We run small works and villages off the ends of 10 kV overhead lines, and an outage on one line now darkens the whole place.
We need a twin pass-through package substation: two lines in, two cables out, two transformers for the local 400 V network.

1. Each half takes one 10 kV, 50 Hz line (12 kV highest, 75 kV impulse, 12.5 kA for 1 s), passes on up to 400 A by underground cable, and supplies 400 kVA at 400/230 V.
2. Each half has four fused 400 V feeders of up to 250 A. If one supply fails, the other takes over both halves unaided, up to 400 kVA in all. The two never run in parallel.
3. 10 kV switching is by hand, with at most 250 N. The operator can see whether a switch is open. A switch compartment opens only after its line, cable or transformer side is earthed.
4. The overhead line ends at least 4.5 m above ground. Our foundation stands 200 mm above ground. Each wire pulls up to 500 N toward the front.
5. The plot is 5.5 m wide and 5.1 m deep, with doors shut.
6. Nothing on the truck is wider than 2.55 m or taller than 3.3 m. No lift exceeds 5.5 t, ready for service.
7. A transformer can be exchanged without taking off roof or walls.
8. It stands outdoors at -45 to 40 °C, to IP23, under snow of 1 kN/m². Open doors hold in a wind of 10 m/s. No liquid that leaks may reach the ground.
9. We buy 60 a year, at no more than 75,000 euros each ex works.

# The design

**Two halves and a mast on each**

I start with the currents. 400 kVA is 23 A at 10 kV and 577 A at 400 V. The heavy 10 kV duty is the 400 A that only passes through. With a transformer impedance of 4.5 %, a 400 V fault reaches 577 / 0.045 = 12.8 kA.

The truck settles the layout. One housing for both halves would be about 5 m wide, so it can't travel. Two separate kiosks would travel, but they need two foundations and buried cables between them. I take two modules, each on a base 2432 mm wide, bolted together across a 16 mm seam. Each has three rooms in a row: high voltage in front (1125 mm), the transformer (2150 mm), and low voltage behind (1125 mm). The transformer leaves through the side wall, so neither switch room is disturbed.

The line must end 4.3 m above the foundation, and the load may be only 3.3 m tall. Bushings in the wall would sit too low, and a fixed mast too high. So each module gets a sheet-steel tower that travels separately and sleeves over a collar on the roof. Three wires at 500 N, about 1.63 m above the roof, give 2.45 kN·m. Over the 590 mm between the two rafters under the tower that is 4.2 kN. These rafters are 80 x 50 x 4 tube and see about 80 MPa from this pull. The other rafters carry only snow, so 50 x 50 x 2 tube does: 0.54 N/mm over 2272 mm gives about 60 MPa. Between rafters the roof sheets meet in folded ribs 60 mm deep, at about 90 MPa.

The base is folded channel, 160 x 80 x 4. Two tubes through it take lifting bars 1 m from either end. A 4.55 t module then bends each side rail with 3.8 kN·m, and 3.8 kN·m / 63 cm³ = 60 MPa.

**A switch that doesn't depend on the hand**

Sealed gas switchgear would be smaller, but three bought units in each half would weigh heavily on 75,000 euros. There is room for three air-insulated cubicles of 620 mm, so I make the switches from sheet, bar and bought insulators. Insulators 130 mm tall hold the contacts off earthed steel. Poles stand 200 mm apart, which leaves 150 mm between bars 50 mm wide.

A blade moved directly by the handle would part as slowly as the operator, and the arc would burn on. Here the handle winds a spring over its dead centre, and the spring throws the blades. The spring pulls at most 2100 N on a 55 mm arm: 116 N·m, or 226 N at the end of a 510 mm handle. That is a ceiling, because the arm vanishes where the pull peaks. If the spring breaks, the handle still pushes the blades fully open.

Each handle is cut in one with a notched sector, and the two sectors of a cubicle block each other: no earthing while the switch is closed, no closing while it is earthed. The level handles also bar the cubicle door. A window shows the blades. The line side stays live above an open incoming switch, so screwed guards cover it. The incoming earthing handle stays padlocked until the voltage indicator shows a dead line.

The 10 kV bars that pass on 400 A are aluminium, 50 x 5: 400 A / 250 mm² = 1.6 A/mm². The incoming ones also carry the transformer's 23 A, which makes 1.7. The main earth leads are 95 mm² copper; at 12.5 kA for a second they warm by about 100 K.

**Oil, heat and 577 A**

A dry transformer would spare me the oil tray, but it costs more and suits a damp, unheated room less. I choose oil in a sealed tank with hollow fins. The low-voltage coil has 27 turns, so 231 V / 27 = 8.56 V a turn, and the core section gives 1.69 T. A welded tray under the transformer holds about 2.42 x 2.05 x 0.14 m = 0.7 m³, against 395 l of oil.

Each transformer loses up to 6.2 kW. The side doors and the panel above them have 437 louvres with 8 mm mouths, about 1.2 m² in all. I estimate an air rise of 15 to 19 K. The transformer stands on flanged wheels, is 890 mm wide over its fins, and leaves through a doorway 1856 mm clear.

Low-voltage bars are copper, 60 x 8, at 577 / 480 = 1.2 A/mm². Two draw-out breakers in each half, worked by a transfer relay, change the supply over. Their auxiliary contacts tell the relay which of them are shut, so that it can keep the two supplies apart. Four 300 mm² cables join the boards through the seam. At -45 °C the meters need a small heater.

**Sixty a year**

That volume pays for no press tools in the housing. Walls, roof and doors are 2 mm DC01, cut by laser and folded; louvres are pressed on the turret with one common tool. Base and brackets are S235, and frame tubes are sawn and welded. Shafts are S355. Blades are CuCr1Zr, which keeps its spring; contacts are copper. Pressboard platens, laminate boards and acrylic chutes are routed or milled. The tower bushing's flange, 360 a year, is sand-cast aluminium, machined only at seat, bore and holes. I buy breakers, fuses, insulators, arresters, transformer bushings, locks, hinges and meters.

Each housing is welded complete, with cubicle walls and doors, and painted. Switches are set on the bench and go in through the front doorway. The core and coils hang from the tank cover, which is welded shut; the filled transformer rolls in from the side. The low-voltage board follows. On site the second module is lowered beside the first and drawn home. Then come tie cables, ridge cover, towers and the bars down from the bushings, which pass through the tower's hatch.

**What the brief gets**

1. Ratings: sized for, to be tested (impulse, short-time current and heating).
2. Four feeders a half and automatic changeover: met in layout; the changeover is to be tested. Never in parallel: left to the relays. Nothing stops a hand on the breakers' own buttons, so there it is missed. Both incoming breakers and one section breaker need a mechanical interlock that lets only two of the three shut; its cables must cross the seam, and it adds to the price. Two more ways are drilled in the bars, but using them means cutting the cover wider.
3. 250 N: to be tested; 226 N before friction. Visible position: met. Earthing before opening: met, but missed at the transformer switch if its lower earthing shaft jams.
4. Line height: met. The lowest live metal outside is 4.66 m above ground. The 500 N pull: met by calculation in the rafters. 80 MPa, and about 15 from snow, leave 140 of S235's 235 for the tower's weight and the wind; the bushings are to be tested.
5. Plot: met, 5.00 x 4.60 m.
6. Truck: met, 2538 mm over the coupling sleeves that project from one module, and 2.97 m tall without towers. Lift: met on estimate. I carry 8 t for the station, but a fuller sum comes to 9.1 t, or 4.55 t a module, so the first one gets weighed.
7. Transformer exchange: met. Bars, leads, earth strap and outer chock come off first.
8. Snow: met, 90 MPa in the ribs (DC01 yields at 140 or more) and at most 120 MPa in the roof beams (1.28 N/mm over 2.1 m between posts; S235 yields at 235). Oil: met. Wind: met for the room doors by calculation; a 10 m/s wind puts about 450 N on a door stay and 190 MPa in its 12 mm rod, of the 355 that S355 bears. It is no storm hook: a gale will bend it. The tower doors have no stay, so there it is missed. Each needs one, worked out for the same wind. IP23 and the temperature range: to be tested.
9. Price: not costed. A full costing has to show 75,000 euros or less before release. Own air-insulated switches, hand operation and folded sheet without dedicated tools serve it.

One more weak spot stays open. The earth strap at the lower end of the fuses is only 25 mm², enough for what the transformer feeds back but not for a full line fault. It must become 95 mm² and run to the earth bar, like the main earth leads, since it now ends on the switch frame. I don't accept the next either: if the lower earthing shaft jams, full effort on the handle can yield the rod that couples it. The door then opens on fuses whose lower end may be live. The rod must stall the handle instead, and be tried against a blocked shaft.

The thicker earth strap, the stronger rod, the breaker interlock and the tower door stays are not in the model below yet, and each holds up its release.

design.py (build123d, millimetres) builds the pieces and their assembly, and ends with product, the parts list, where each made piece names the folder of its shop programs. Part 1 of 6:

FILE: design.py
"""Twin pass-through kiosk substation, 2 x 400 kVA, 10 / 0.4 kV.

Two modules meet at x = 0. From the front (y = 0) each has an HV room under its entry tower, a transformer room and an LV room.
"""

from collections import defaultdict
from math import acos, asin, atan2, copysign, cos, degrees, dist, hypot, radians, sin, tan

from build123d import *


# ---------------------------------------------------------------- sizes: housing
SHEET, PLATE = 2, 4
PANEL_R, BASE_R = 4, 6  # inside radii of the long bends in sheet and in plate
PANEL_BEND, BASE_BEND = PANEL_R + SHEET, BASE_R + PLATE
PILOT = 3.8  # for tapping screws of 4.8
CUT_PLAY = 0.2  # round a shaft in a laser-cut hole
SEAM = 8  # half the gap between the modules
WALL_X = 2440
DEPTH = 4400
ROOM = 1125  # depth of the HV and the LV room
MID_X, MID_Y, MODULE_W = (SEAM + WALL_X) / 2, DEPTH / 2, WALL_X - SEAM
BASE_H, BASE_FLANGE, FLOOR_T = 160, 80, 5
FLOOR_Z = BASE_H + FLOOR_T
LIFT_D, LIFT_Y = 60, 1000  # tubes for lifting bars
TRACK_W, TRACK_Z, GAUGE, TREAD_W = 140, 200, 660, 60
TRACK_Y = (GAUGE - TREAD_W + TRACK_W) / 2 + 2  # the rollers' flanges run between the tracks
CABLE_HOLE, CABLE_HOLE_R, LV_CABLE_Y = (580, 200), 80, 300
LV_JOIST_Y = 485  # a cross member carries the LV board, behind its cable opening
PANEL_D = 30  # depth of a wall cassette
TUBE, TUBE_WALL = 50, 2  # posts, beams and rafters, with corners of twice the wall
TOWER_RAFTER_H, TOWER_RAFTER_WALL = 80, 4
INNER_X, OUTER_X = SEAM + PANEL_D + TUBE / 2, WALL_X - PANEL_D - TUBE / 2
POST_YS = (PANEL_D + TUBE / 2, ROOM + TUBE / 2, DEPTH - ROOM - TUBE / 2, DEPTH - PANEL_D - TUBE / 2)
COUPLING_ZS, COUPLING_HOLE, COUPLING_WASHER = (500, 2500), 24, (44, 5)  # the M16 bolts pass with the modules 8 out of line
SLEEVE_D, SLEEVE_L, INNER_POST_WALL = 36, 2 * INNER_X - TUBE, 4  # a sleeve stands between the faces of two posts
VENT_Z, VENT_D = 25, 8  # a post breathes and drains there
EAVE_BEAM_Z, SLOPE = 2827, 3
RIDGE_BEAM_Z = round(EAVE_BEAM_Z + (OUTER_X - INNER_X) * tan(radians(SLOPE)), 1)
RAFTER_L = (OUTER_X - INNER_X - TUBE) / cos(radians(SLOPE))
ROOF_RUN, OVERHANG, FASCIA_H, UPSTAND = 2503, 100, 118, 15
FASCIA_SCREWS, FASCIA_SCREW_DROP = [290 + 330 * k for k in range(6)], 134
ROOF_EDGES, ROOF_RIB, ROOF_RIB_RUN = (-OVERHANG, 1675, 2725, 3800, DEPTH + OVERHANG), 60, (91, 2363)  # the sheets meet between the rafters, in ribs from beam to beam
RIDGE_SCREW_X, RIDGE_SCREW_YS = 30, [MID_Y + y for y in (-1950, -300, 300, 1950)]
RIDGE_COVER_H, RIDGE_COVER_R = 26, 6
TRIM_W, TRIM_PROUD, TRIM_TOP = 130, 20, 2703
GABLE_JOINT = -150  # from the middle of the door
PARTITION_JOINT = 960
EARTH_X, EARTH_TOP, EARTH_SIGN_Z = 177, 365, 446
EARTH_BAR_W, EARTH_BAR_T, EARTH_BAR_R, EARTH_HOLE_X = 60, 6, 9, 80  # the main earth bar has a hole so far from each cubicle wall

# ---------------------------------------------------------------- sizes: double doors, x from the middle of the opening
DOOR_X, OPEN_W, OPEN_H = 1290, 1900, 2100
FRAME_T, FRAME_FACE, FRAME_D, FRAME_LIP = 3, 50, 36, 22
SILL_Z = BASE_H + FRAME_T
OPEN_MID, OPEN_TOP = SILL_Z + OPEN_H / 2, SILL_Z + OPEN_H
REVEAL = OPEN_W / 2 + FRAME_T  # where the wall ends
LEAF_GAP, LEAF_D, MEETING_X = 4, 30, -50
LEAF_H, LEAF_BACK = OPEN_H - 2 * LEAF_GAP, LEAF_D - FRAME_T
ACTIVE = (MEETING_X + LEAF_GAP / 2, OPEN_W / 2 - LEAF_GAP)
PASSIVE = (LEAF_GAP - OPEN_W / 2, MEETING_X - LEAF_GAP / 2)
HINGE_D, HINGE_L, HINGE_X, HINGE_ZS, LEAF_SWING = 28, 140, 948, (415, 1965), 100
HINGE_Y = -FRAME_T - HINGE_D / 2
LEVER_AT, LEVER_L, LEVER_TILT, SPINDLE, LEVER_PEG_R = (112, 1350), 190, 25, 10, 12.5
BOSS_BORE, BOSS_D, BOSS_RIM_D, BOSS_FACE_Y, STOP_SLOT_W, STOP_SLOT_Y = 16, 26, 34, -8, 5.1, -4
KEY_AT, KEY_D = (60, 1250), 60
CAM_Y, CAM_T, CAM_R, CAM_PIN_R, SEGMENT_R = 30.3, 6, 80, 35, 45
BOSS_END_Y, CAM_RAMP = CAM_Y - 0.3, (9, 20)  # the width and angle of the ramp that draws a leaf onto its seal
ROD_Y, ROD_W, ROD_T, ROD_EYE = 36.5, 20, 4, 26
RAIL_ENDS, RAIL_ZS = (50, 885), (SILL_Z + 75, OPEN_TOP - 260)
STAY_D, STAY_L, STAY_LEGS, STAY_BEND, STAY_PLAY, STAY_HEAD = 12, 450, (97, 45), 18, 0.6, (18, 4)
STAY_AT, STAY_SLOT_Y, STAY_NOTCH_L, STAY_TAB_W = (HINGE_X - 300, 58), 32, 26, 80
BOLT_X, BOLT_THROW = MEETING_X - 75, 25
SIGN_SIDE, SIGN_X, SIGN_Z = 180, 470, 1610
LABEL, LABEL_AT = (335, 125), (135, 1442)
LOUVRE, LOUVRE_PITCH = (350, 16, 10), 20  # mouths of 8 keep out fingers and birds; a transformer room has 1.2 m2 of them
LEAF_LOUVRES = (335, 715), {280: 41, 1210: 38, 2040: 9}  # columns, and the lowest row and the rows of each field
LINTEL_LOUVRES = (-740, -370, 0, 370, 740), {2420: 17}
ROOM_LOUVRES = (0,), {320: 8, 2440: 8}  # in the side wall of each HV and LV room
BARRIER_Z, BARRIER_L, BARRIER_BAR = TRACK_Z + 1200, OPEN_W - 4, (40, 60)

# ---------------------------------------------------------------- sizes: tower, x from its middle and y from its front
TOWER_X, TOWER_W, TOWER_TOP = 1590, 1000, 4270
TOWER_Y, TOWER_D = 300, 600
TOWER_RAFTER_YS = (TOWER_Y + 5, TOWER_Y + TOWER_D - 5)
CROWN_W, CAP_SLOPE, BUSHING_X = 240, 10, 330
COLLAR_TOP, COLLAR_SCREW_Z, COLLAR_SCREWS = 2950, 2928, (-250, 250)  # far enough from the corners for the skin to spring onto the collar
COLLAR_PLAY, WEEP_GAP, BAR_SLOT = 3, 3, (11, 19)  # all round the collar; under the tower's sides; the down bars' slots take up that play
EAR_X, EAR_W, EAR_H, EAR_HOLE = TOWER_W / 2 + 16, 80, 58, 22  # lifting ears
HATCH_W, HATCH_H, HATCH_Z, HATCH_PROUD, HATCH_LAP = 720, 990, 3555, 35, 20
HATCH_HINGE_D, HATCH_HINGE_L, HATCH_PITCH, HATCH_LOCK_X = 16, 100, 600, -305
TOWER_SIGN_SIDE = 160
ARRESTER_H, ARRESTER_Z = 160, 3200  # they also carry the down bars
WALL_BUSHING = (-172, 262)  # its terminal holes, from the mounting face
PADDLE_L, PADDLE_END, FLANGE_TOP, DRAFT = 40, 18, 40, 2
NECK_D, FLANGE_HOLES, FLANGE_T, GASKET_T, CONDUCTOR_D, PADDLE_T = 80, 68, 10, 3, 24, 12
PORCELAIN_ENDS, PORCELAIN_BORE, CEMENT_T = (-128, 228), 36, 4  # bore and joint take the porcelain as it is fired
RAIN_CAP, SPIGOT, CONDUCTOR_THREAD_Z = (50, 6), (33, 15), -115  # of the conductor

# ---------------------------------------------------------------- sizes: HV gear, all
CUBICLE_W, CUBICLE_TOP, FRONT_Y, FRONT_T, POLE_Y = 620, 2300, 180, 3, 560
POLES = (-200, 0, 200)
BUS_Z, BUS_OFFSET, AIR_GAP = 1480, 380, 125  # the switches stand BUS_OFFSET above or below the bus
BAR_W, BAR_T, BAR_R, CROSS_Z, INSULATOR_H = 50, 5, 8, 2470, 130
LAP_BRACKET_Y, LAP_BRACKET_W, LAP_BRACKET_ZS, REAR_LAP_Z = TOWER_RAFTER_YS[1] + TUBE / 2, 120, (2415, 2835), 2500  # the rear phase's lap hangs from a tower rafter
LAP_YS = (POLE_Y - 100, POLE_Y, LAP_BRACKET_Y - INSULATOR_H - BAR_T)  # the front lap is set back, so that its down bar passes the hatch
DOWN_LEAD_X, DOWN_LEAD_EYE, DOWN_LEAD_EYE_Z, DOWN_LEAD_TIE_ZS = -25, (36, 100), 2710, (2580, 2440)  # where that bracket holds the down conductor
FRONT_ZS, FRONT_SCREW_ZS, FRONT_PILOT = (170, 2210), (600, 2190), 5.3  # a front comes off, and passes the doorway upright
GUARD_W, GUARD_TOP = 960, 2740  # two stand over the cubicles, before the line risers
FEED_W, FEED_T = 30, 6  # bars from the fuses to the transformer
FEED_HOLES = ((160, 300), (-160, 300), (0, 460))  # partition bushings of the front, middle and rear pole
RISER_BRACKET_Z = 1250
# A switch: x from the wall that carries it, y along its shafts, z from its main shaft toward the bus.
STAND, CHEEK_Y, FOOT_Y, SWITCH_HALF = 110, 290, 327, 255
SWITCH_SCREWS = [(y, z) for y in (-314, 314) for z in (200, -110)]
STRIP_SCREWS, NUT_STRIP_T = [(y, z + 28) for y, z in SWITCH_SCREWS if y > 0], 8  # from within, where no hand gets behind the wall
INSULATOR_Z, CONTACT_T = 200, 6
INSULATOR_SCREW_Z, INSULATOR_FOOT_T, DOWEL_Z, DOWEL_D = 42, 4, 15, 6  # two screws keep an insulator from turning, and two dowels its contact
SEAT_X = STAND + INSULATOR_H
TERMINAL_X, TERMINAL_Z = SEAT_X + CONTACT_T, -265
PIVOT_X, PIVOT_Z, PIN_D = 285, -150, 8
BLADE_L, BLADE_W, BLADE_T, BLADE_ARM = 315, 28, 2.5, 87.5
BLADE_BACK, JAW_RIVET_Z, MAIN_FINGER_Z, ARC_FINGER = (45, 170), 250, 298, (7.5, 50)  # from the pivot; the cheeks are free where the back ends
DISC_SPRING = (18, 0.5, 0.3)  # diameter, thickness, and what is left of its cone of 0.6: 210 N on each cheek at the hinge, and 100 N at the jaw
CONTACT_R, HORN_X, FLAG_X, FLAG_Z = 8, 78, (22, 52), -3  # from the head of the insulator
LEAD_IN = (6, 12)  # width and angle, on a contact tongue
CHUTE_X, CHUTE_Z, CHUTE_W, CHUTE_GAP, CHUTE_ROOF, CHUTE_LUG, CHUTE_SCREW = (42, 160), (-85, -14), 30, 15, -34, (60, -21), (51, -28)
CHUTE_FLARE = (40, 4)  # length and width of the lead-in at its mouth
SHAFT_X, SHAFT_D, JOURNAL_D, TANG = 60, 28, 25, 12
BUSH_D, BUSH_L, BUSH_FLANGE = 32, 16, (38, 4)
# The handle winds the spring over its dead centre, at 43 degrees of the shaft. At 56 the dog meets the crank, and hand and spring draw the main fingers off
# the tongues while the arcing fingers carry the current. The spring then throws the blades ahead of the handle; it shuts them alone, with 44 N m at the end
# against 40 of greased contacts. Without the spring the handle still pushes them fully open: it can't reach OFF, nor free the earthing shaft, until they are.
THROW, SHAFT_THROW, CRANK_THROW, HANDLE_PLAY = 90, 86, 30, 38
HANDLE_LEAD, LOST_MOTION = THROW - SHAFT_THROW, SHAFT_THROW - CRANK_THROW
CRANK_R, CRANK_T, CRANK_WEB_R, CRANK_W = 105, 6, 30, 50
DOG_T, DOG_R, DOG_HUB_R, DOG_SLOT = 10, 44, 32, 24
BUFFER_D, BUFFER_BORE, BUFFER_YS = 46, 17.5, (100, 160)  # two take the 14 J that are left of a throw, in 5 to 6 mm
RIB_T, RIB_Z, RIB_TAB_YS = 5, -134, (75, 195)
LINK_WS, LINK_T, LINK_TONGUE, CRANK_PIN_D, SPIGOT_D = (36, 26), 8, (5, 35), 18, 12  # a link's tongue: thickness, and length to its hole
BIAS_WIRE, BIAS_R, BIAS_TURNS, BIAS_PITCH, BIAS_Y = 4, 19, 8, 4.5, 20  # the spring that keeps an incomer open
EARTH_Z, EARTH_Y, EARTH_BLADE_L, EARTH_BLADE_W, EARTH_FINGER_L = -190, 40, 235, 21, 63
LEVER_R, LEVER_T, LEVER_ANGLES = 40, 8, (-45, 225)  # of the two earthing shafts of a fuse cubicle, which turn against each other
COUPLER_D, COUPLER_Y, COUPLER_BEND, COUPLER_LEG, COUPLER_HEAD = 12, -115, 18, 26.6, (15, 2)
TOGGLE_RS, TOGGLE_ANGLES = (55, 36), (40, 225)  # of the arms on the main and the earthing shaft
TOGGLE_D, TOGGLE_Y, TOGGLE_TAIL, TOGGLE_L, TOGGLE_BEND, TOGGLE_HEAD = 16, 304, 15, 72, 24, (21, 5)
SPRING_Y, SPRING_D, SPRING_WIRE, SPRING_EYE = 347, 44, 8, 22
SCREEN_T, SCREEN_XS, SCREEN_SLOT, SCREEN_TAB_W, SCREEN_TAB_X, SCREEN_TAB_Y = 6, (122, 600), (255, 475, 12.4), 40, 400, 245  # a finger passes none of its slots
FACE_Y = FRONT_Y - FRONT_T - POLE_Y  # the outside of the cubicle's front
SECTOR_R, SECTOR_T, STOP_R, STOP_D, STOP_BEND = 105, 6, 70, 12, 18
# The handles, as (radius, stand-off from the sector). Behind each grip, and between the two, a gloved hand has 40 or more.
SWITCH_HANDLE = [(0, 0), (122, 0), (122, 55), (510, 55)]
EARTH_HANDLE = [(48, 0), (62, 0), (81, 19), (270, 19), (270, 104), (485, 104), (485, 66), (542, 66)]
HANDLE_W, HANDLE_PASS, PADLOCK_R, LOCK_OFF_R, PADLOCK_HOLE, LOCK_TAB_W, LOCK_TAB_L = 40, 5, 525, 380, 10, 26, 45
CELL_DOOR_X, CELL_DOOR_TOP, CELL_DOOR_D, CELL_DOOR_HS, CELL_LAP, CELL_HINGE_L = (220, 570), -2, 16, (800, 300), 15, 300
CELL_LOCK_X, WINDOW_AT, WINDOW, PANE_T = 520, (375, 150), (300, 140), 4
INDICATOR_AT, INDICATOR = (135, 200), (92, 45, 45)  # the voltage indicator's cut-out and depth, IEC 61554
FUSE_BODY, FUSE_CAP_D, FUSE_CAP_L, FUSE_RISE = 292, 45, 33, 38  # IEC 60282-1
FUSE_FOOT_Z = -INSULATOR_Z - FUSE_BODY - FUSE_CAP_L
FUSE_EARTH_Z, FUSE_FRAME_Z = FUSE_FOOT_Z - INSULATOR_Z - EARTH_Z, -600  # the lower earthing shaft mirrors the upper one
CABLE_BRACKET_Z = -780

# ---------------------------------------------------------------- sizes: transformer, z from the top of its tracks, all
TANK_L, TANK_W, TANK_H, TANK_Z, RIM_W, RIM_T = 1100, 470, 960, 205, 50, 10
FIN_T, FIN_GAP, FIN_PITCH, FIN_RIM = 1.5, 6, 45, 10  # the fins are the walls' beams, from floor to rim
SIDE_FINS, END_FINS = (23, 210), (9, 210)  # count, depth: they take the oil's swell at 0.21 bar with 185 MPa, and keep their shape to 0.55 bar
ROLLER_H, ROLLER_D, ROLLER_FLANGE, ROLLER_SPIGOT = 150, 125, (150, 8), 16
CHOCK_X, CHOCK_T, CHOCK_SCREW_X = (GAUGE + ROLLER_D) / 2, 8, 45
COVER_T, COVER_INSET = 10, 8  # the weld lies on the rim's ledge, where it is ground off for a repair
COVER_Z = TANK_Z + TANK_H + RIM_T
COVER_TOP = COVER_Z + COVER_T
PACKETS = ((170, 84), (135, 132), (80, 170))  # width and stack of the core's steps: 1.69 T at 8.55 V a turn
LIMB_PITCH, WINDOW_H, CORE_Z = 340, 500, 635
LIMBS = (-LIMB_PITCH, 0, LIMB_PITCH)
CORE_HALF, STACK_HALF = PACKETS[0][0] / 2, PACKETS[-1][1] / 2
YOKE_Z = WINDOW_H / 2 + CORE_HALF
PLATEN_T, END_GAP, PLATEN_LEDGE, LIMB_HOLE = 30, 20, 215, 191
COIL_H = WINDOW_H - 2 * PLATEN_T
LV_COIL, BARRIER, HV_COIL = (100, 122), (126, 130), (134, 164)  # radii, with oil ducts between
LV_TURNS, LV_FOIL_T, LV_RATING = 27, 0.5, (231, 577)  # V and A of a phase
HV_TURNS, HV_WIRE, HV_RATING = 709, 3.15, (5774, 23)  # at the middle tap, which has 675 turns
DUCT_STRIPS, STRIP_W, FOIL_W = 10, 12, 420  # strips of pressboard fill the LV coil's height beyond the edges of its foil
OIL_GROOVE_W, OIL_GROOVE_Z, OIL_GROOVE_LS = 30, 10, (358, 560)  # the grooves that point at the next limb end in a cross groove
CLAMP_H, CLAMP_T, CLAMP_BOLT_X, CLAMP_HOLE, TIE_Y, SOCKET_HOLE = 140, 5, 470, 17.5, 115, 25
STIRRUP_W, STIRRUP_T, STIRRUP_R, HANGER_HOLE = 60, 6, 9, 24  # the hangers are set to the measured depth of the tank
LEAD_W, LEAD_T, LV_FLATS = 40, 5, (98, 115)  # the foil lies flat on its start bar in the bore, and under its finish bar outside
PHASE_FOOT, STAR_FOOT = (190, 17.5), (210, 7.5)  # how far out a bar runs, and how high over the coil
LV_PITCH, LV_ROW_Y, HV_ROW_Y = 100, 150, -140
LV_PHASES, NEUTRAL_X = (-LV_PITCH, 0, LV_PITCH), -2 * LV_PITCH
LV_HOLE, LV_STEM, LV_OUT, LV_IN, STEM_NUT_H = 45, 20, 55, 40, 10  # EN 50386, 630 A
HV_HOLE, HV_STEM, HV_OUT, HV_IN, HV_CIRCLE, PAD_T = 74, 12, 190, 60, 123, 12  # EN 50180, 250 A
STEM_HEAD, HV_THREAD_L, LV_THREAD_L = 30, 22, 32
LV_TOP, HV_TOP = (COVER_TOP + GASKET_T + h + STEM_HEAD for h in (LV_OUT, PAD_T + HV_OUT))
TAP_AT = (250, 40)
FILLER_AT, OIL_GAUGE_AT, THERMOMETER_AT = (320, 185), (515, 115), (420, 185)  # x toward the door
DRAIN_X, DRAIN_HOLE, FILLER_NECK = 500, 22, (30, 40, 90)  # the neck's thread, outside and length
HV_LEAD_Y, HV_LEAD_Z, LEAD_TAPE_Z = -195, 60, COIL_H / 2 + 18
TAP_LEAD_XS, TAP_GROUPS, TAP_PITCH, TAPS = (-245, 95, 245), (-100, 75, 250), 25, 5
SKID_W, SKID_T, SKID_EARTH = 120, 6, (GAUGE / 2 - 120, 34)

# ---------------------------------------------------------------- sizes: LV board, seen from its own door, all
COPPER_W, COPPER_T, COPPER_R, LAP_HOLE = 60, 8, 10, 13.5
LINK_Z = TRACK_Z + LV_TOP  # underside of the links
LV_BUS_Y, LV_BUS_ZS, LV_BUS_ENDS = 330, (1040, 855, 670), (-385, 690)  # 185 centres, IEC 60269-2
WAY_XS = [100 * k - 250 for k in range(6)]
FEEDER_XS = WAY_XS[1:-1]  # the outer ways are spare
NUT_BAR = (540, 25, 20)  # length, width and thickness
UPRIGHT_X, UPRIGHT_Y, COMB_T, COMB_ZS, PEN_Z = 335, 370, 12, (590, 1120), 330
SHELF_Z, SECTION_X = 1235, 560
BREAKER, BREAKER_Y, BREAKER_FEET = (330, 260, 350), 190, [(x, 300) for x in (-182, 182)]
STUB_L, STUB_T, STUB_DROP = 70, 15, 125  # the breaker's rear terminals
STUB_Y = BREAKER_Y + BREAKER[1] + STUB_L - 20
LINK_END_Y, LEAD_HOLE = 1650, 26  # flexible leads go on from the links to the bushings
TIE_YS, TIE_WINDOW = [STUB_Y + 200 + 80 * k for k in range(4)], (320, 80)  # three phases and the PEN pass one window
TIE_MID = (TIE_YS[0] + TIE_YS[-1]) / 2
TIE_CLEAT_SCREWS = [(TIE_MID + y, LINK_Z) for y in (-180, 180)]
TAP_FUSE_Y, TAP_FUSE_TOP = STUB_Y + 100, 60
BAY_WINDOW = (290, 300)
COVER_JOINT_Z, COVER_SCREW_ZS = 1215, ((265, 1130), (1335, 2200))  # alike from either end of a wall
LV_WINDOW, CLEAT_SCREWS = (500, 100), [(x, 0) for x in (-275, 275)]
BAR_SLOT_R, CLEAT_T = 3.5, 6
CT_Y, CT_TOP, AUX_Y, AUX_H = STUB_Y + 200, 65, BREAKER_Y + 50, 20  # current transformers, and a breaker's control terminals
# The instrument panel: x from its middle toward the seam, y from its face, z from the shelf.
PANEL_HALF, PANEL_DEPTH, METER_XS, METER_Z, METER_DEPTH, METER_ROW_Z = 320, 120, (-65, 65), 270, 80, 25
DIN_Y, DIN_Z, MODULE, DEVICE_H, CLAMP_Y = FRONT_Y + 44.5 - BREAKER_Y, 120, 18, 90, -20  # the noses stand through the breaker cover
RAIL_DEVICES = {"Energy meter": (-54, 7), "Control breaker": (45, 4), "Lighting breaker": (99, 2)}  # place, modules
STRIP_X, TERMINALS, TERMINAL_W, TERMINAL_H = 208, 25, 6.2, 60
HEATER_X, HEATER_W = -220, 60
LOOM_D, LOOM_Y, LOOM_ZS, LOOM_STEP_X, LOOM_BEND, LOOM_FOOT = 12, 380, (1400, 1700), -220, 36, 150  # the rod that carries the wiring
LAMP, LAMP_X, LAMP_Z = (350, 40, 60), 450, OPEN_TOP + 110  # over each doorway
LAMP_CABLE_X, LINK_CABLE_Y, GROMMET_HOLE, GROMMET_BORE = OUTER_X - TUBE / 2 - 14, LOOM_Y + 22, 20, 13

# ---------------------------------------------------------------- sizes: wiring, all
BOND_SPAN, BOND_L, BOND_CORE, LEAF_BOND_Z = 75, 260, 3, 1130  # straps across hinges
EARTH_LEAD_MM2, EARTH_LEAD_D = 95, 15.1  # bears 12.5 kA for a second
SHAFT_BOND_Y, SHAFT_BOND_L, FUSE_BOND_YS, FUSE_BOND_L = 130, 740, (-10, 130), 200
DOWN_LEAD_LS, HV_LEAD_LS = {-1: (620, 700), 1: (620, 685)}, (188, 262)
SENSE_Z, SENSE_LS = -136, (70, 120, 220)
POWER_WIRE, POWER_LUG = "300 mm2 silicone", {"mm2": 300, "amps": 630}  # compression lugs 300-12, DIN 46235
FLEX_L, NEUTRAL_LS, TIE_LS = 410, {-1: (950, 1700), 1: (950, 1485)}, (375, 520, 665, 1640)
CORE_BOND_X, CORE_BOND_L, TANK_BOND_L, TAP_LEAD_LS = 380, 160, 310, (253, 367)
METER_PITCH, AUX_PITCH, CT_PITCH, LAMP_PITCH = 8, 20, 20, 8  # of terminals
LAMP_CABLE_D, LAMP_TAIL, LAMP_DETOUR, LAMP_FEED_LS = 6.9, 200, 27, (425, 570)  # the detour leads round a post
LAMP_TIES, LAMP_CLIP_YS, LAMP_CLIP_ZS = (-460, -750), (400, 750, 1500), (1600, 1900, 2200)
LINK_CABLE_D, LINK_CABLE_TAIL, LINK_CABLE_TIES = 10.2, 540, (-100, 180, 480, 780)
# The control loom, tie by tie toward the seam: place on the rail, size of the bundle, length of the branch. "a" is an upper row of clamps, and "b" a lower one.
LOOM = {"heater_b": (-780, 6, 265), "energy_b": (-720, 12, 305), "meter_a": (-685, 12, 200), "energy_a": (-650, 14, 215), "meter_b": (-615, 16, 145), "control_b": (-580, 17, 285),
        "control_a": (-545, 20, 210), "relay_b": (-510, 22, 145), "lighting_b": (-475, 23, 265), "lighting_a": (-440, 24, 205), "relay_a": (-405, 26, 215), "strip_b": (-370, 26, 285),
        "strip_a": (-330, 22, 220), "incomer": (200, 11, 315), "span": (350, 8, None), "section": (500, 8, 195)}
LINK_TIES, LINK_TAP_L, CT_TAP_L = 25, 350, 450  # from over the links
NEUTRAL_CLIP_ZS, NEUTRAL_TAP_LS = (1050, 780, 510), {-1: (840, 390), 1: (755, 390)}
COLOURS = {"L1": "brown", "L2": "black", "L3": "grey", "N": "blue"}
# The terminal strip: 1 to 6 are the test links of the current transformers; terminals of one net are bridged.
STRIP = {"L1": (7, 8, 9), "L2": (10, 11, 12), "L3": (13, 14), "N": (15, 16, 17), "far L": (18,), "far N": (19,), "sound": (20,), "far sound": (21,), "light L": (22, 23), "light N": (24, 25)}

# ---------------------------------------------------------------- features
ADD, CUT, KEEP = Mode.ADD, Mode.SUBTRACT, Mode.INTERSECT
RIGHT, LEFT, BACK, FRONT, UP, DOWN = (1, 0, 0), (-1, 0, 0), (0, 1, 0), (0, -1, 0), (0, 0, 1), (0, 0, -1)
WAYS = {"x": RIGHT, "y": BACK, "z": UP}
SIDES = (-1, 1)
FAR = 6000


def polar(radius, angle, about=(0, 0)):
    return about[0] + radius * cos(radians(angle)), about[1] + radius * sin(radians(angle))


def spaced(count, pitch):
    """Places at an even pitch about 0."""
    return [(k - (count - 1) / 2) * pitch for k in range(count)]


def roof_z(x):
    """The underside of the roof, which lies on the outer corner of each beam."""
    return EAVE_BEAM_Z + (OUTER_X + TUBE / 2 - 2 * TUBE_WALL - abs(x)) * tan(radians(SLOPE))


def on_slope(run, rise):
    """The x and z of a point that is given along the roof and square to it."""
    return polar(rise, 90 - SLOPE, polar(run, -SLOPE, (0, roof_z(0))))


def across(axis, at):
    """The sketch plane square to an axis. Its coordinates are y, z or x, z or x, y."""
    return {"x": Plane.YZ.offset(at), "y": Plane.XZ.offset(-at), "z": Plane.XY.offset(at)}[axis]


def outline(points, plane):
    """A closed sketch through points (u, v), or (u, v, radius) for a round corner."""
    corners = []
    for before, here, after in zip([points[-1], *points], points, [*points[1:], points[0]]):
        p = Vector(here[:2])
        if len(here) == 2 or not here[2]:
            corners.append([p])
            continue
        a, b = (Vector(before[:2]) - p).normalized(), (Vector(after[:2]) - p).normalized()
        half = radians(a.get_angle(b)) / 2
        corners.append([p + a * (here[2] / tan(half)), p + (a + b).normalized() * (here[2] / sin(half) - here[2]), p + b * (here[2] / tan(half))])
    with BuildSketch(plane) as sketch:
        with BuildLine():
            for corner, following in zip(corners, [*corners[1:], corners[0]]):
                if len(corner) == 3:
                    ThreePointArc(*corner)
                if (following[0] - corner[-1]).length > 1e-6:
                    Line(corner[-1], following[0])
        make_face()
    return sketch.sketch


def span(u0, u1, v0, v1, r=0):
    return [(u0, v0, r), (u1, v0, r), (u1, v1, r), (u0, v1, r)]


def rect(w, h, at=(0, 0), r=0):
    return span(at[0] - w / 2, at[0] + w / 2, at[1] - h / 2, at[1] + h / 2, r)


def both_ways(half):
    """Points, followed by their mirror images about u = 0."""
    return [*half, *((-p[0], *p[1:]) for p in reversed(half))]


def band(line, t, r):
    """The outline of a strip t thick about its middle line. Corners have the inside radius r, or their own third number."""
    points, sides = [Vector(p[:2]) for p in line], {1: [], -1: []}
    ways = [(b - a).normalized() for a, b in zip(points, points[1:])]
    for given, p, a, b in zip(line, points, [ways[0], *ways], [*ways, ways[-1]]):
        shift, turn = Vector(-a.Y - b.Y, a.X + b.X) * (t / 2 / (1 + a.dot(b))), a.cross(b).Z
        inside = given[2] if len(given) > 2 else r
        for side, found in sides.items():
            q = p + shift * side
            found.append((q.X, q.Y, 0 if abs(turn) < 1e-9 else inside if turn * side > 0 else inside + t))
    return sides[-1] + sides[1][::-1]


def prism(axis, points, start, end, mode=ADD):
    """Extrudes an outline along an axis."""
    extrude(outline(points, across(axis, min(start, end))), amount=abs(end - start), dir=WAYS[axis], mode=mode)


def block(x0, x1, y0, y1, z0, z1, mode=ADD):
    prism("z", span(x0, x1, y0, y1), z0, z1, mode)


def folded(axis, line, t, start, end, r=None):
    """Sheet bent to a middle line. The inside radius is one thickness unless it is given."""
    prism(axis, band(line, t, r or t), start, end)


def trim(axis, points):
    prism(axis, points, -FAR, FAR, KEEP)


def window(axis, points):
    prism(axis, points, -FAR, FAR, CUT)


def rounds(axis, centres, d, start, end, mode=ADD):
    with BuildSketch(across(axis, min(start, end))) as sketch:
        with Locations(*centres):
            Circle(d / 2)
    extrude(sketch.sketch, amount=abs(end - start), dir=WAYS[axis], mode=mode)


def holes(axis, centres, d, start=-FAR, end=FAR):
    rounds(axis, centres, d, start, end, CUT)


def slots(axis, centres, width, length, turn=0):
    with BuildSketch(across(axis, 0)) as sketch:
        with Locations(*centres):
            SlotOverall(length, width, rotation=turn)
    extrude(sketch.sketch, amount=FAR, both=True, mode=CUT)


def square_hole(side):
    """Takes the square of a shaft along y."""
    window("y", rect(side + CUT_PLAY, side + CUT_PLAY))


def arc_slot(radius, start, turn, width, back, front):
    """A slot about the y axis."""
    with BuildSketch(across("y", back)) as sketch:
        with BuildLine(mode=Mode.PRIVATE) as middle:
            CenterArc((0, 0), radius, start, turn)
        SlotArc(middle.wire(), width)
    extrude(sketch.sketch, amount=back - front, dir=FRONT, mode=CUT)


def lead_in(axis, corner, back, inward, start=-FAR, end=FAR, size=LEAD_IN):
    """Bevels the edge through a corner. back runs along the face that is bevelled, and inward into the metal."""
    tip, (width, angle) = Vector(corner), size
    prism(axis, [(p.X, p.Y) for p in (tip, tip + Vector(back) * width, tip + Vector(inward) * width * tan(radians(angle)))], start, end, CUT)


def turned(points, axis="z", mode=ADD):
    """Revolves an outline (radius, place along the axis) about z or y."""
    revolve(outline(points, Plane.XZ if axis == "z" else Plane.XY), Axis.Z if axis == "z" else Axis.Y, mode=mode)


def bent_rod(points, d, r):
    with BuildLine() as path:
        FilletPolyline(*points, radius=r)
    with BuildSketch(Plane(points[0], z_dir=Vector(points[1]) - Vector(points[0]))) as section:
        Circle(d / 2)
    sweep(section.sketch, path.wire())


def pan(x0, x1, z0, z1, face, depth, r=PANEL_R):
    """A pan with its face at y = face, four flanges toward +y and relieved corners."""
    h, bend = SHEET / 2, r + SHEET
    folded("z", [(x0 + h, face + depth), (x0 + h, face + h), (x1 - h, face + h), (x1 - h, face + depth)], SHEET, z0 + bend, z1 - bend, r)
    folded("x", [(face + depth, z0 + h), (face + h, z0 + h), (face + h, z1 - h), (face + depth, z1 - h)], SHEET, x0 + bend, x1 - bend, r)


def louvre_hood():
    """The wedge that a louvre tool presses toward -y, open at the bottom."""
    length, w, h = LOUVRE
    with BuildPart() as part:
        prism("x", [(0, -w / 2), (0, w / 2), (-h, -w / 2)], -length / 2, length / 2)
        trim("z", both_ways([(length / 2, 0), (length / 2 - h, -h)]))
    return part.part


def louvre_places(columns, fields, hand=1):
    return [(hand * x, z + k * LOUVRE_PITCH) for x in columns for z, rows in fields.items() for k in range(rows)]


def with_louvres(panel, face, places):
    hood = louvre_hood()
    with BuildPart() as part:
        add(panel)
        for y, mode in ((face, ADD), (face + SHEET, CUT)):
            with Locations(*[(x, y, z) for x, z in places]):
                add(hood, mode=mode)
    return part.part


def sheds(core, rows):
    """The outline of an insulator's sheds (height of the rim, its radius), from the bottom upward."""
    return [p for z, r in rows for p in ((core, z + 2, 4), (r, z - 4, 3), (r, z + 4, 3), (core, z + 22, 6))]


def flat(points, t, cutouts=(), drilled=()):
    """A plate on z = 0 with cut-outs, and holes given as (centres, diameter)."""
    with BuildPart() as part:
        prism("z", points, 0, t)
        for cutout in cutouts:
            window("z", cutout)
        for centres, d in drilled:
            holes("z", centres, d)
    return part.part


def ring(inner, outer, height):
    with BuildPart() as part:
        turned(span(inner, outer, 0, height))
    return part.part


def mirrored(piece):
    with BuildPart() as part:
        add(piece)
        mirror(about=Plane.YZ, mode=Mode.REPLACE)
    return part.part


CENTRE = [(0, 0)]


# ---------------------------------------------------------------- base
def base_channel(half):
    """Folded channel along y: the outside of its web at x = 0, its flanges toward +x."""
    h = PLATE / 2
    folded("y", [(BASE_FLANGE, h), (h, h), (h, BASE_H - h), (BASE_FLANGE, BASE_H - h)], PLATE, -half, half, BASE_R)


def base_web(half):
    block(0, PLATE, -half, half, BASE_BEND, BASE_H - BASE_BEND)


def mitred_channel(half, setback):
    """The mitre ends short of the corner post; from there the flange's tip is set back so far."""
    knee = PANEL_D - PLATE
    base_channel(half - BASE_BEND)
    for s in SIDES:
        window("z", [(BASE_BEND, s * (half - BASE_BEND)), (knee, s * (half - knee)), *[(knee, s * (half - setback))] * (setback > knee), (BASE_FLANGE, s * (half - setback)), (BASE_FLANGE, s * half)])


def make_base_side_rail():
    with BuildPart() as part:
        mitred_channel(MID_Y, PANEL_D - PLATE)
        base_web(MID_Y - PLATE)
        holes("x", [(s * (MID_Y - LIFT_Y), BASE_H / 2) for s in SIDES], LIFT_D + 0.4)
    return part.part


def make_base_end_rail():
    with BuildPart() as part:
        mitred_channel(MODULE_W / 2, BASE_FLANGE)
        base_web(MODULE_W / 2)
    return part.part


def make_cross_member():
    with BuildPart() as part:
        base_channel(MODULE_W / 2 - BASE_FLANGE)
        base_web(MODULE_W / 2 - PLATE)
    return part.part


def make_track():
    """The transformer rolls on its back; its legs reach the webs of both side rails."""
    half, leg, top = MODULE_W / 2 - PLATE, (TRACK_W - PLATE) / 2, TRACK_Z - PLATE / 2
    with BuildPart() as part:
        folded("x", both_ways([(leg, 60), (leg, top)]), PLATE, -half, half)
        trim("y", both_ways([(half, 0), (half, BASE_H - 10), (half - BASE_FLANGE, BASE_H - 10), (half - BASE_FLANGE, BASE_H), (half - 35, BASE_H), (half - 35, TRACK_Z)]))
        holes("z", [(DOOR_X + CHOCK_X + CHOCK_SCREW_X - MID_X, 0)], 10)
    return part.part


def make_oil_tray():
    half, side, rim = MODULE_W / 2 - PLATE, MID_Y - ROOM - TUBE, BASE_H - 10
    with BuildPart() as part:
        folded("x", both_ways([(side - SHEET / 2, rim), (side - SHEET / 2, PLATE + SHEET / 2)]), SHEET, -half, half, PANEL_R)
        trim("y", both_ways([(half - BASE_R, 0), (half - BASE_R, BASE_BEND), (half, BASE_BEND), (half, rim)]))
    return part.part


def make_lifting_tube():
    return ring(LIFT_D / 2 - 3, LIFT_D / 2, MODULE_W)


def floor_plate(opening):
    front, post, edge = FRAME_D + 4, PANEL_D + TUBE + 6, WALL_X - PANEL_D - 2
    return flat([(SEAM, post), (SEAM + post, post), (SEAM + post, front), (WALL_X - post, front), (WALL_X - post, post), (edge, post), (edge, ROOM - SHEET), (SEAM, ROOM - SHEET)], FLOOR_T, [opening])


def make_hv_floor():
    return floor_plate(rect(*CABLE_HOLE[::-1], (DOOR_X - CUBICLE_W, POLE_Y), CABLE_HOLE_R))


def make_lv_floor():
    return floor_plate(rect(*CABLE_HOLE, (DOOR_X, LV_CABLE_Y), CABLE_HOLE_R))


def make_cable_seal():
    """Shuts a cable opening, and is pierced on site."""
    return flat(rect(CABLE_HOLE[0] + 30, CABLE_HOLE[1] + 30, r=10), 4)


# ---------------------------------------------------------------- frame
def box_tube(axis, start, end, height=TUBE, wall=TUBE_WALL):
    prism(axis, rect(TUBE, height, r=2 * wall), start, end)
    window(axis, rect(TUBE - 2 * wall, height - 2 * wall, r=wall))


def make_outer_post():
    with BuildPart() as part:
        box_tube("z", 0, EAVE_BEAM_Z - TUBE - BASE_H)
        holes("x", [(0, VENT_Z)], VENT_D)
    return part.part


def make_inner_post():
    with BuildPart() as part:
        box_tube("z", 0, RIDGE_BEAM_Z - TUBE - BASE_H, wall=INNER_POST_WALL)
        holes("x", [(0, z - BASE_H) for z in COUPLING_ZS], COUPLING_HOLE)
    return part.part


def make_roof_beam():
    with BuildPart() as part:
        box_tube("y", PANEL_D - MID_Y, MID_Y - PANEL_D)
    return part.part


def rafter(height, wall):
    half, lean = RAFTER_L / 2, height * tan(radians(SLOPE))
    with BuildPart() as part:
        box_tube("x", -half - TUBE, half + TUBE, height, wall)
        trim("y", [(lean - half, -height), (half + lean, -height), (half - lean, height), (-half - lean, height)])
    return part.part


def make_rafter():
    return rafter(TUBE, TUBE_WALL)


def make_tower_rafter():
    """Lies under a face of the tower, and takes the tilt that the line and the wind give it."""
    return rafter(TOWER_RAFTER_H, TOWER_RAFTER_WALL)


def make_coupling_sleeve():
    return ring(COUPLING_HOLE / 2, SLEEVE_D / 2, SLEEVE_L)


def make_seam_seal():
    """Foam of 22, which the coupling bolts squeeze to the width of the seam."""
    with BuildPart() as part:
        prism("x", span(4, DEPTH - 4, 10, roof_z(0) + UPSTAND - 2), -11, 11)
        window("x", span(PANEL_D - 2, DEPTH - PANEL_D + 2, 40, roof_z(0) - 10))
    return part.part


def make_inner_partition():
    x0, x1, beam = INNER_X - TUBE / 2, INNER_X + TUBE / 2 + 5, RIDGE_BEAM_Z - TUBE - 5
    return flat([(x0, BASE_H), (PARTITION_JOINT, BASE_H), (PARTITION_JOINT, roof_z(PARTITION_JOINT) - 20), (x1, roof_z(x1) - 20), (x1, beam), (x0, beam)], SHEET)


def outer_partition(opening, drilled=()):
    x0, x1, beam = OUTER_X - TUBE / 2 - 5, WALL_X - SHEET - 1, EAVE_BEAM_Z - TUBE - 5
    notch_x, notch_z = WALL_X - PANEL_D - 2, BASE_H + PANEL_BEND  # clears the foot of the side panel
    return flat([(PARTITION_JOINT, BASE_H), (notch_x, BASE_H), (notch_x, notch_z), (x1, notch_z), (x1, beam), (x0, beam), (x0, roof_z(x0) - 20), (PARTITION_JOINT, roof_z(PARTITION_JOINT) - 20)],
                SHEET, [opening], [([(LAMP_CABLE_X, LAMP_Z)], GROMMET_HOLE), *drilled])


def make_hv_partition():
    return outer_partition(span(DOOR_X - 260, DOOR_X + 260, 220, 540, 10))


def make_lv_partition():
    z = LINK_Z + COPPER_T / 2
    return outer_partition(rect(*LV_WINDOW, (DOOR_X, z), 10), [([(DOOR_X + x, z + v) for x, v in CLEAT_SCREWS], PILOT)])


# ---------------------------------------------------------------- walls and roof
SIDE_TOP = EAVE_BEAM_Z - 7
CORNER_W = WALL_X - DOOR_X - REVEAL
SIDE_PANEL_W, SEAM_PANEL_W = MID_Y - REVEAL - CORNER_W, MID_Y - ROOM - TUBE
LINTEL_Z = OPEN_TOP + FRAME_T


def cassette(x0, x1, z0, z1):
    """A wall panel with its face at y = 0 and all four edges folded inward."""
    with BuildPart() as part:
        pan(x0, x1, z0, z1, 0, PANEL_D)
    return part.part


def open_cassette(x0, x1, z0, z1, pilots):
    """The same with a plain upper edge."""
    h = SHEET / 2
    with BuildPart() as part:
        folded("z", [(x0 + h, PANEL_D), (x0 + h, h), (x1 - h, h), (x1 - h, PANEL_D)], SHEET, z0 + PANEL_BEND, z1, PANEL_R)
        folded("x", [(h, z0 + 2 * PANEL_BEND), (h, z0 + h), (PANEL_D - 2, z0 + h)], SHEET, x0 + PANEL_BEND, x1 - PANEL_BEND, PANEL_R)
        if pilots:
            holes("y", pilots, PILOT)
    return part.part


def end_panel(x0, x1, z0):
    """Its square top lies behind the fascia."""
    screws = [(s * x, z) for s in SIDES for x, z in (on_slope(run, -FASCIA_SCREW_DROP) for run in FASCIA_SCREWS)]
    return open_cassette(x0, x1, z0, round(min(roof_z(x0), roof_z(x1))) - 5, [p for p in screws if x0 < p[0] < x1])


def make_right_seam_pier():
    return end_panel(SEAM, DOOR_X - REVEAL, BASE_H)


def make_left_seam_pier():
    return mirrored(make_right_seam_pier())


def make_right_inner_gable():
    return end_panel(DOOR_X - REVEAL, DOOR_X + GABLE_JOINT, LINTEL_Z)


def make_right_outer_gable():
    return end_panel(DOOR_X + GABLE_JOINT, DOOR_X + REVEAL, LINTEL_Z)


def make_left_inner_gable():
    return end_panel(GABLE_JOINT - DOOR_X, REVEAL - DOOR_X, LINTEL_Z)


def make_left_outer_gable():
    return end_panel(-DOOR_X - REVEAL, GABLE_JOINT - DOOR_X, LINTEL_Z)


def make_rear_gable():
    return open_cassette(-REVEAL, REVEAL, LINTEL_Z, round(roof_z(DOOR_X + REVEAL)) - 5, ())


def make_side_panel():
    """Its louvres air the switch room behind it."""
    return with_louvres(cassette(-SIDE_PANEL_W / 2, SIDE_PANEL_W / 2, BASE_H, SIDE_TOP), 0, louvre_places(*ROOM_LOUVRES))


def make_side_lintel():
    return with_louvres(cassette(-REVEAL, REVEAL, LINTEL_Z, SIDE_TOP), 0, louvre_places(*LINTEL_LOUVRES))


def make_seam_panel():
    return cassette(0, SEAM_PANEL_W, BASE_H, RIDGE_BEAM_Z - 7)


def make_corner_pier():
    h, bend = SHEET / 2, PANEL_BEND
    foot = [(h, BASE_H + 2 * bend), (h, BASE_H + h), (PANEL_D - 4, BASE_H + h)]
    with BuildPart() as part:
        folded("z", [(h - CORNER_W, PANEL_D), (h - CORNER_W, h), (-h, h), (-h, CORNER_W - h), (-PANEL_D, CORNER_W - h)], SHEET, BASE_H + bend, SIDE_TOP, PANEL_R)
        folded("x", foot, SHEET, bend - CORNER_W, -PANEL_D, PANEL_R)
        folded("y", [(-u, z) for u, z in foot], SHEET, bend, CORNER_W - bend, PANEL_R)
        window("y", span(-PANEL_D, 3 - PANEL_D, BASE_H + bend, BASE_H + bend + 2))  # relief
    return part.part


def make_corner_trim():
    out, back = TRIM_PROUD - SHEET / 2, TRIM_W - TRIM_PROUD - SHEET / 2
    with BuildPart() as part:
        folded("z", [(-back, 0), (-back, -out), (out, -out), (out, back), (0, back)], SHEET, BASE_H, TRIM_TOP, PANEL_R)
    return part.part


ROOF_SHEET_YS = [(front + rear) / 2 for front, rear in zip(ROOF_EDGES, ROOF_EDGES[1:])]


def roof_sheet(k, opening=None):
    """Lies along the slope, with an upstand at the ridge and the blue edge folded down at the eave. Where two sheets meet, their ribs carry the snow."""
    h, middle = SHEET / 2, ROOF_SHEET_YS[k]
    half = middle - ROOF_EDGES[k]
    pilots = [(RIDGE_SCREW_X, y - middle) for y in RIDGE_SCREW_YS if abs(y - middle) < half]
    with BuildPart() as part:
        folded("y", [(SEAM + h, UPSTAND), (SEAM + h, h), (ROOF_RUN - h, h), (ROOF_RUN - h, -FASCIA_H - h), (ROOF_RUN - 38, -FASCIA_H - h)], SHEET, -half, half)
        for s in (s for s in SIDES if 0 < middle + s * half < DEPTH):
            window("z", span(ROOF_RIB_RUN[0] - SHEET, ROOF_RIB_RUN[1] + SHEET, s * (half - PANEL_BEND), s * half))
            folded("x", [(s * (half - 2 * PANEL_BEND), h), (s * (half - h), h), (s * (half - h), -ROOF_RIB)], SHEET, *ROOF_RIB_RUN, PANEL_R)
        if pilots:
            holes("z", pilots, PILOT)
        if opening:
            window("z", opening)
    return part.part


def make_right_front_roof_sheet():
    return roof_sheet(0, rect(TOWER_W - 40, TOWER_D - 60, (TOWER_X / cos(radians(SLOPE)), TOWER_Y + TOWER_D / 2 - ROOF_SHEET_YS[0]), 10))


def make_left_front_roof_sheet():
    return mirrored(make_right_front_roof_sheet())


def make_middle_roof_sheet():
    return roof_sheet(1)


def make_plain_roof_sheet():
    return roof_sheet(2)


def make_right_rear_roof_sheet():
    return roof_sheet(3)


def make_left_rear_roof_sheet():
    return mirrored(make_right_rear_roof_sheet())


def make_right_fascia():
    h, lean = SHEET / 2, 200 * tan(radians(SLOPE))
    with BuildPart() as part:
        folded("x", [(30 - OVERHANG, -h), (h - OVERHANG, -h), (h - OVERHANG, h - FASCIA_H), (-h, h - FASCIA_H), (-h, -FASCIA_SCREW_DROP - 9)], SHEET, SEAM, ROOF_RUN - 2 * SHEET, PANEL_R)
        window("y", [(0, 0), (SEAM, 0), (SEAM + lean, -200), (0, -200)])  # plumb at the seam
        block(WALL_X - TRIM_W + TRIM_PROUD, ROOF_RUN, -PANEL_BEND, 0, -200, 0, CUT)  # clears the corner trim
        holes("y", [(run, -FASCIA_SCREW_DROP) for run in FASCIA_SCREWS], 5.5)
    return part.part


def make_left_fascia():
    return mirrored(make_right_fascia())


def make_ridge_cover():  # one length, with no joint over the seam
    line = [on_slope(RIDGE_SCREW_X + 14, 1.5 * SHEET), on_slope(SEAM + 7, 1.5 * SHEET), on_slope(SEAM + 7, RIDGE_COVER_H)]
    with BuildPart() as part:
        folded("y", both_ways([(x, z - roof_z(0)) for x, z in line]), SHEET, 0, DEPTH, RIDGE_COVER_R)
        with Locations(*[Rot(0, s * SLOPE, 0) * Pos(s * RIDGE_SCREW_X, y) for s in SIDES for y in RIDGE_SCREW_YS]):
            Cylinder(2.75, 12, mode=CUT)
    return part.part

def make_earth_terminal():
    """Welded to base rail and wall; the site's strip is bolted to the bare face of its raised end with M12."""
    with BuildPart() as part:
        folded("x", [(-2, -2 * BASE_BEND), (-2, 70), (-22, 110), (-22, EARTH_TOP - BASE_H)], PLATE, -20, 20)
        holes("y", [(0, EARTH_TOP - BASE_H - 22)], 13)
    return part.part


def make_earth_sign():
    with BuildPart() as part:
        rounds("z", CENTRE, 55, 0, 1)
    return part.part


def triangle_sign(side):
    return flat([(-side / 2, 0, 5), (side / 2, 0, 5), (0, side * sin(radians(60)), 5)], 1)


def make_warning_sign():
    return triangle_sign(SIGN_SIDE)


def make_tower_sign():
    return triangle_sign(TOWER_SIGN_SIDE)


def make_door_plate():
    return flat(rect(*LABEL, r=3), 1)


# ---------------------------------------------------------------- double doors
def door_frame(length):
    """A Z section along z: x runs from the edge of the opening into the wall. Face and lip are mitred."""
    h, bend, half = FRAME_T / 2, 2 * FRAME_T, length / 2
    end = [(-FRAME_LIP, half - FRAME_LIP), (-FRAME_T, half - FRAME_T), (bend, half - FRAME_T), (bend, half + bend), (FRAME_FACE, half + FRAME_FACE)]
    with BuildPart() as part:
        folded("z", [(FRAME_FACE, -h), (h, -h), (h, FRAME_D - h), (-FRAME_LIP, FRAME_D - h)], FRAME_T, -half - FRAME_FACE, half + FRAME_FACE)
        trim("y", end + [(x, -z) for x, z in reversed(end)])
    return part.part


def make_door_jamb():
    return door_frame(OPEN_H)


def make_door_transom():
    return door_frame(OPEN_W)


def make_door_sill():
    """Two tabs, folded in from its lip, are the pivots of the stays."""
    (x, y), lip, level = STAY_AT, FRAME_D - FRAME_T / 2, -FRAME_LIP - 2 * FRAME_T
    section = door_frame(OPEN_W)
    with BuildPart() as part:
        add(section)
        for s in SIDES:
            folded("z", [(-FRAME_LIP, lip), (level, lip), (level, y + 20)], FRAME_T, s * x - STAY_TAB_W / 2, s * x + STAY_TAB_W / 2)
        holes("x", [(y, s * x) for s in SIDES], STAY_D + STAY_PLAY)
    return part.part


def drip_strip(length):
    with BuildPart() as part:
        folded("x", [(-SHEET / 2, 68), (-SHEET / 2, 42), (-50, 14), (-50, 0)], SHEET, -length / 2, length / 2, PANEL_R)
    return part.part


def make_drip_strip():
    return drip_strip(OPEN_W + 2 * FRAME_FACE)


def make_door_seal():
    """Foam of 8, which the leaves squeeze to 6."""
    return flat(rect(OPEN_W - 6, OPEN_H - 6), 8, [rect(OPEN_W - 2 * FRAME_LIP, OPEN_H - 2 * FRAME_LIP)])


def leaf(edges):
    with BuildPart() as part:
        pan(*edges, OPEN_MID - LEAF_H / 2, OPEN_MID + LEAF_H / 2, -FRAME_T, LEAF_D)
        if edges == ACTIVE:
            holes("y", [LEVER_AT], BOSS_D + 0.2)
            holes("y", [KEY_AT], KEY_D + 0.4)
        else:  # its meeting edge is folded once more, into the lip on which the active leaf shuts
            x, y, half = edges[1] - SHEET / 2, LEAF_BACK + SHEET / 2 + 1, OPEN_H / 2 - FRAME_LIP - 3
            block(x - SHEET, x + SHEET, LEAF_BACK - 5, FAR, 0, FAR, CUT)
            folded("z", [(x, 10), (x, y), (MEETING_X + 28, y)], SHEET, OPEN_MID - half, OPEN_MID + half, PANEL_R)
    return part.part


def make_active_leaf():
    return leaf(ACTIVE)


def make_passive_leaf():
    return leaf(PASSIVE)


def make_louvred_active_leaf():
    return with_louvres(leaf(ACTIVE), -FRAME_T, louvre_places(*LEAF_LOUVRES))


def make_louvred_passive_leaf():
    return with_louvres(leaf(PASSIVE), -FRAME_T, louvre_places(*LEAF_LOUVRES, hand=-1))


CAM_PINS = (polar(CAM_PIN_R, 225), polar(CAM_PIN_R, 45))  # of the lower and the upper rod


def stay_x(swing):
    """Where a stay stands in the slot of its leaf, with the leaf open so far."""
    dx, dy = STAY_AT[0] - HINGE_X, STAY_AT[1] - HINGE_Y
    x, y = polar(hypot(dx, dy), degrees(atan2(dy, dx)) - swing, (HINGE_X, HINGE_Y))
    return x - (STAY_L ** 2 - (y - STAY_SLOT_Y) ** 2) ** 0.5


STAY_KEYHOLE_X = round(stay_x(0)) - 2 * STAY_D


def leaf_rail(start, cutouts, stay=False):
    """An angle that stiffens a leaf, with cut-outs in its standing leg. The keyhole for a stay's head lies beyond the reach of the fitted stay."""
    skin = SHEET - FRAME_T
    with BuildPart() as part:
        folded("x", [(skin + SHEET / 2, -30), (skin + SHEET / 2, 0), (skin + 52, 0)], SHEET, start, RAIL_ENDS[1])
        for cutout in cutouts:
            window("z", cutout)
        if stay:
            window("z", stay_slot())
            holes("z", [(STAY_KEYHOLE_X, STAY_SLOT_Y)], STAY_HEAD[0] + 1)
    return part.part


def rod_guide(pin):
    return rect(ROD_W + 0.6, ROD_T + 0.6, (LEVER_AT[0] + pin[0], ROD_Y + ROD_T / 2))


def stay_slot():
    """Its end stops the leaf. A leaf that is blown back pushes the stay down a ramp into the notch; to shut it, a hand holds the stay clear."""
    first, last, r = STAY_KEYHOLE_X, stay_x(LEAF_SWING) + STAY_D / 2, STAY_D / 2
    near, far = (STAY_SLOT_Y + s * (STAY_D + STAY_PLAY) / 2 for s in SIDES)
    ramp, catch, floor = last - STAY_D, last - STAY_D - STAY_NOTCH_L, near - STAY_D
    return [(first, near), (catch, near), (catch, floor, r), (ramp - STAY_D, floor, r), (ramp, near), (last, near, r), (last, far, r), (first, far)]


def make_top_rail():
    return leaf_rail(RAIL_ENDS[0], [rod_guide(CAM_PINS[1])])


def make_active_stay_rail():
    return leaf_rail(RAIL_ENDS[0], [rod_guide(CAM_PINS[0])], stay=True)


def make_passive_stay_rail():
    return mirrored(leaf_rail(20 - BOLT_X, [], stay=True))


STAY = [(0, 0, 0), (0, 0, STAY_LEGS[0]), (STAY_L, 0, STAY_LEGS[0]), (STAY_L, 0, STAY_LEGS[0] - STAY_LEGS[1])]
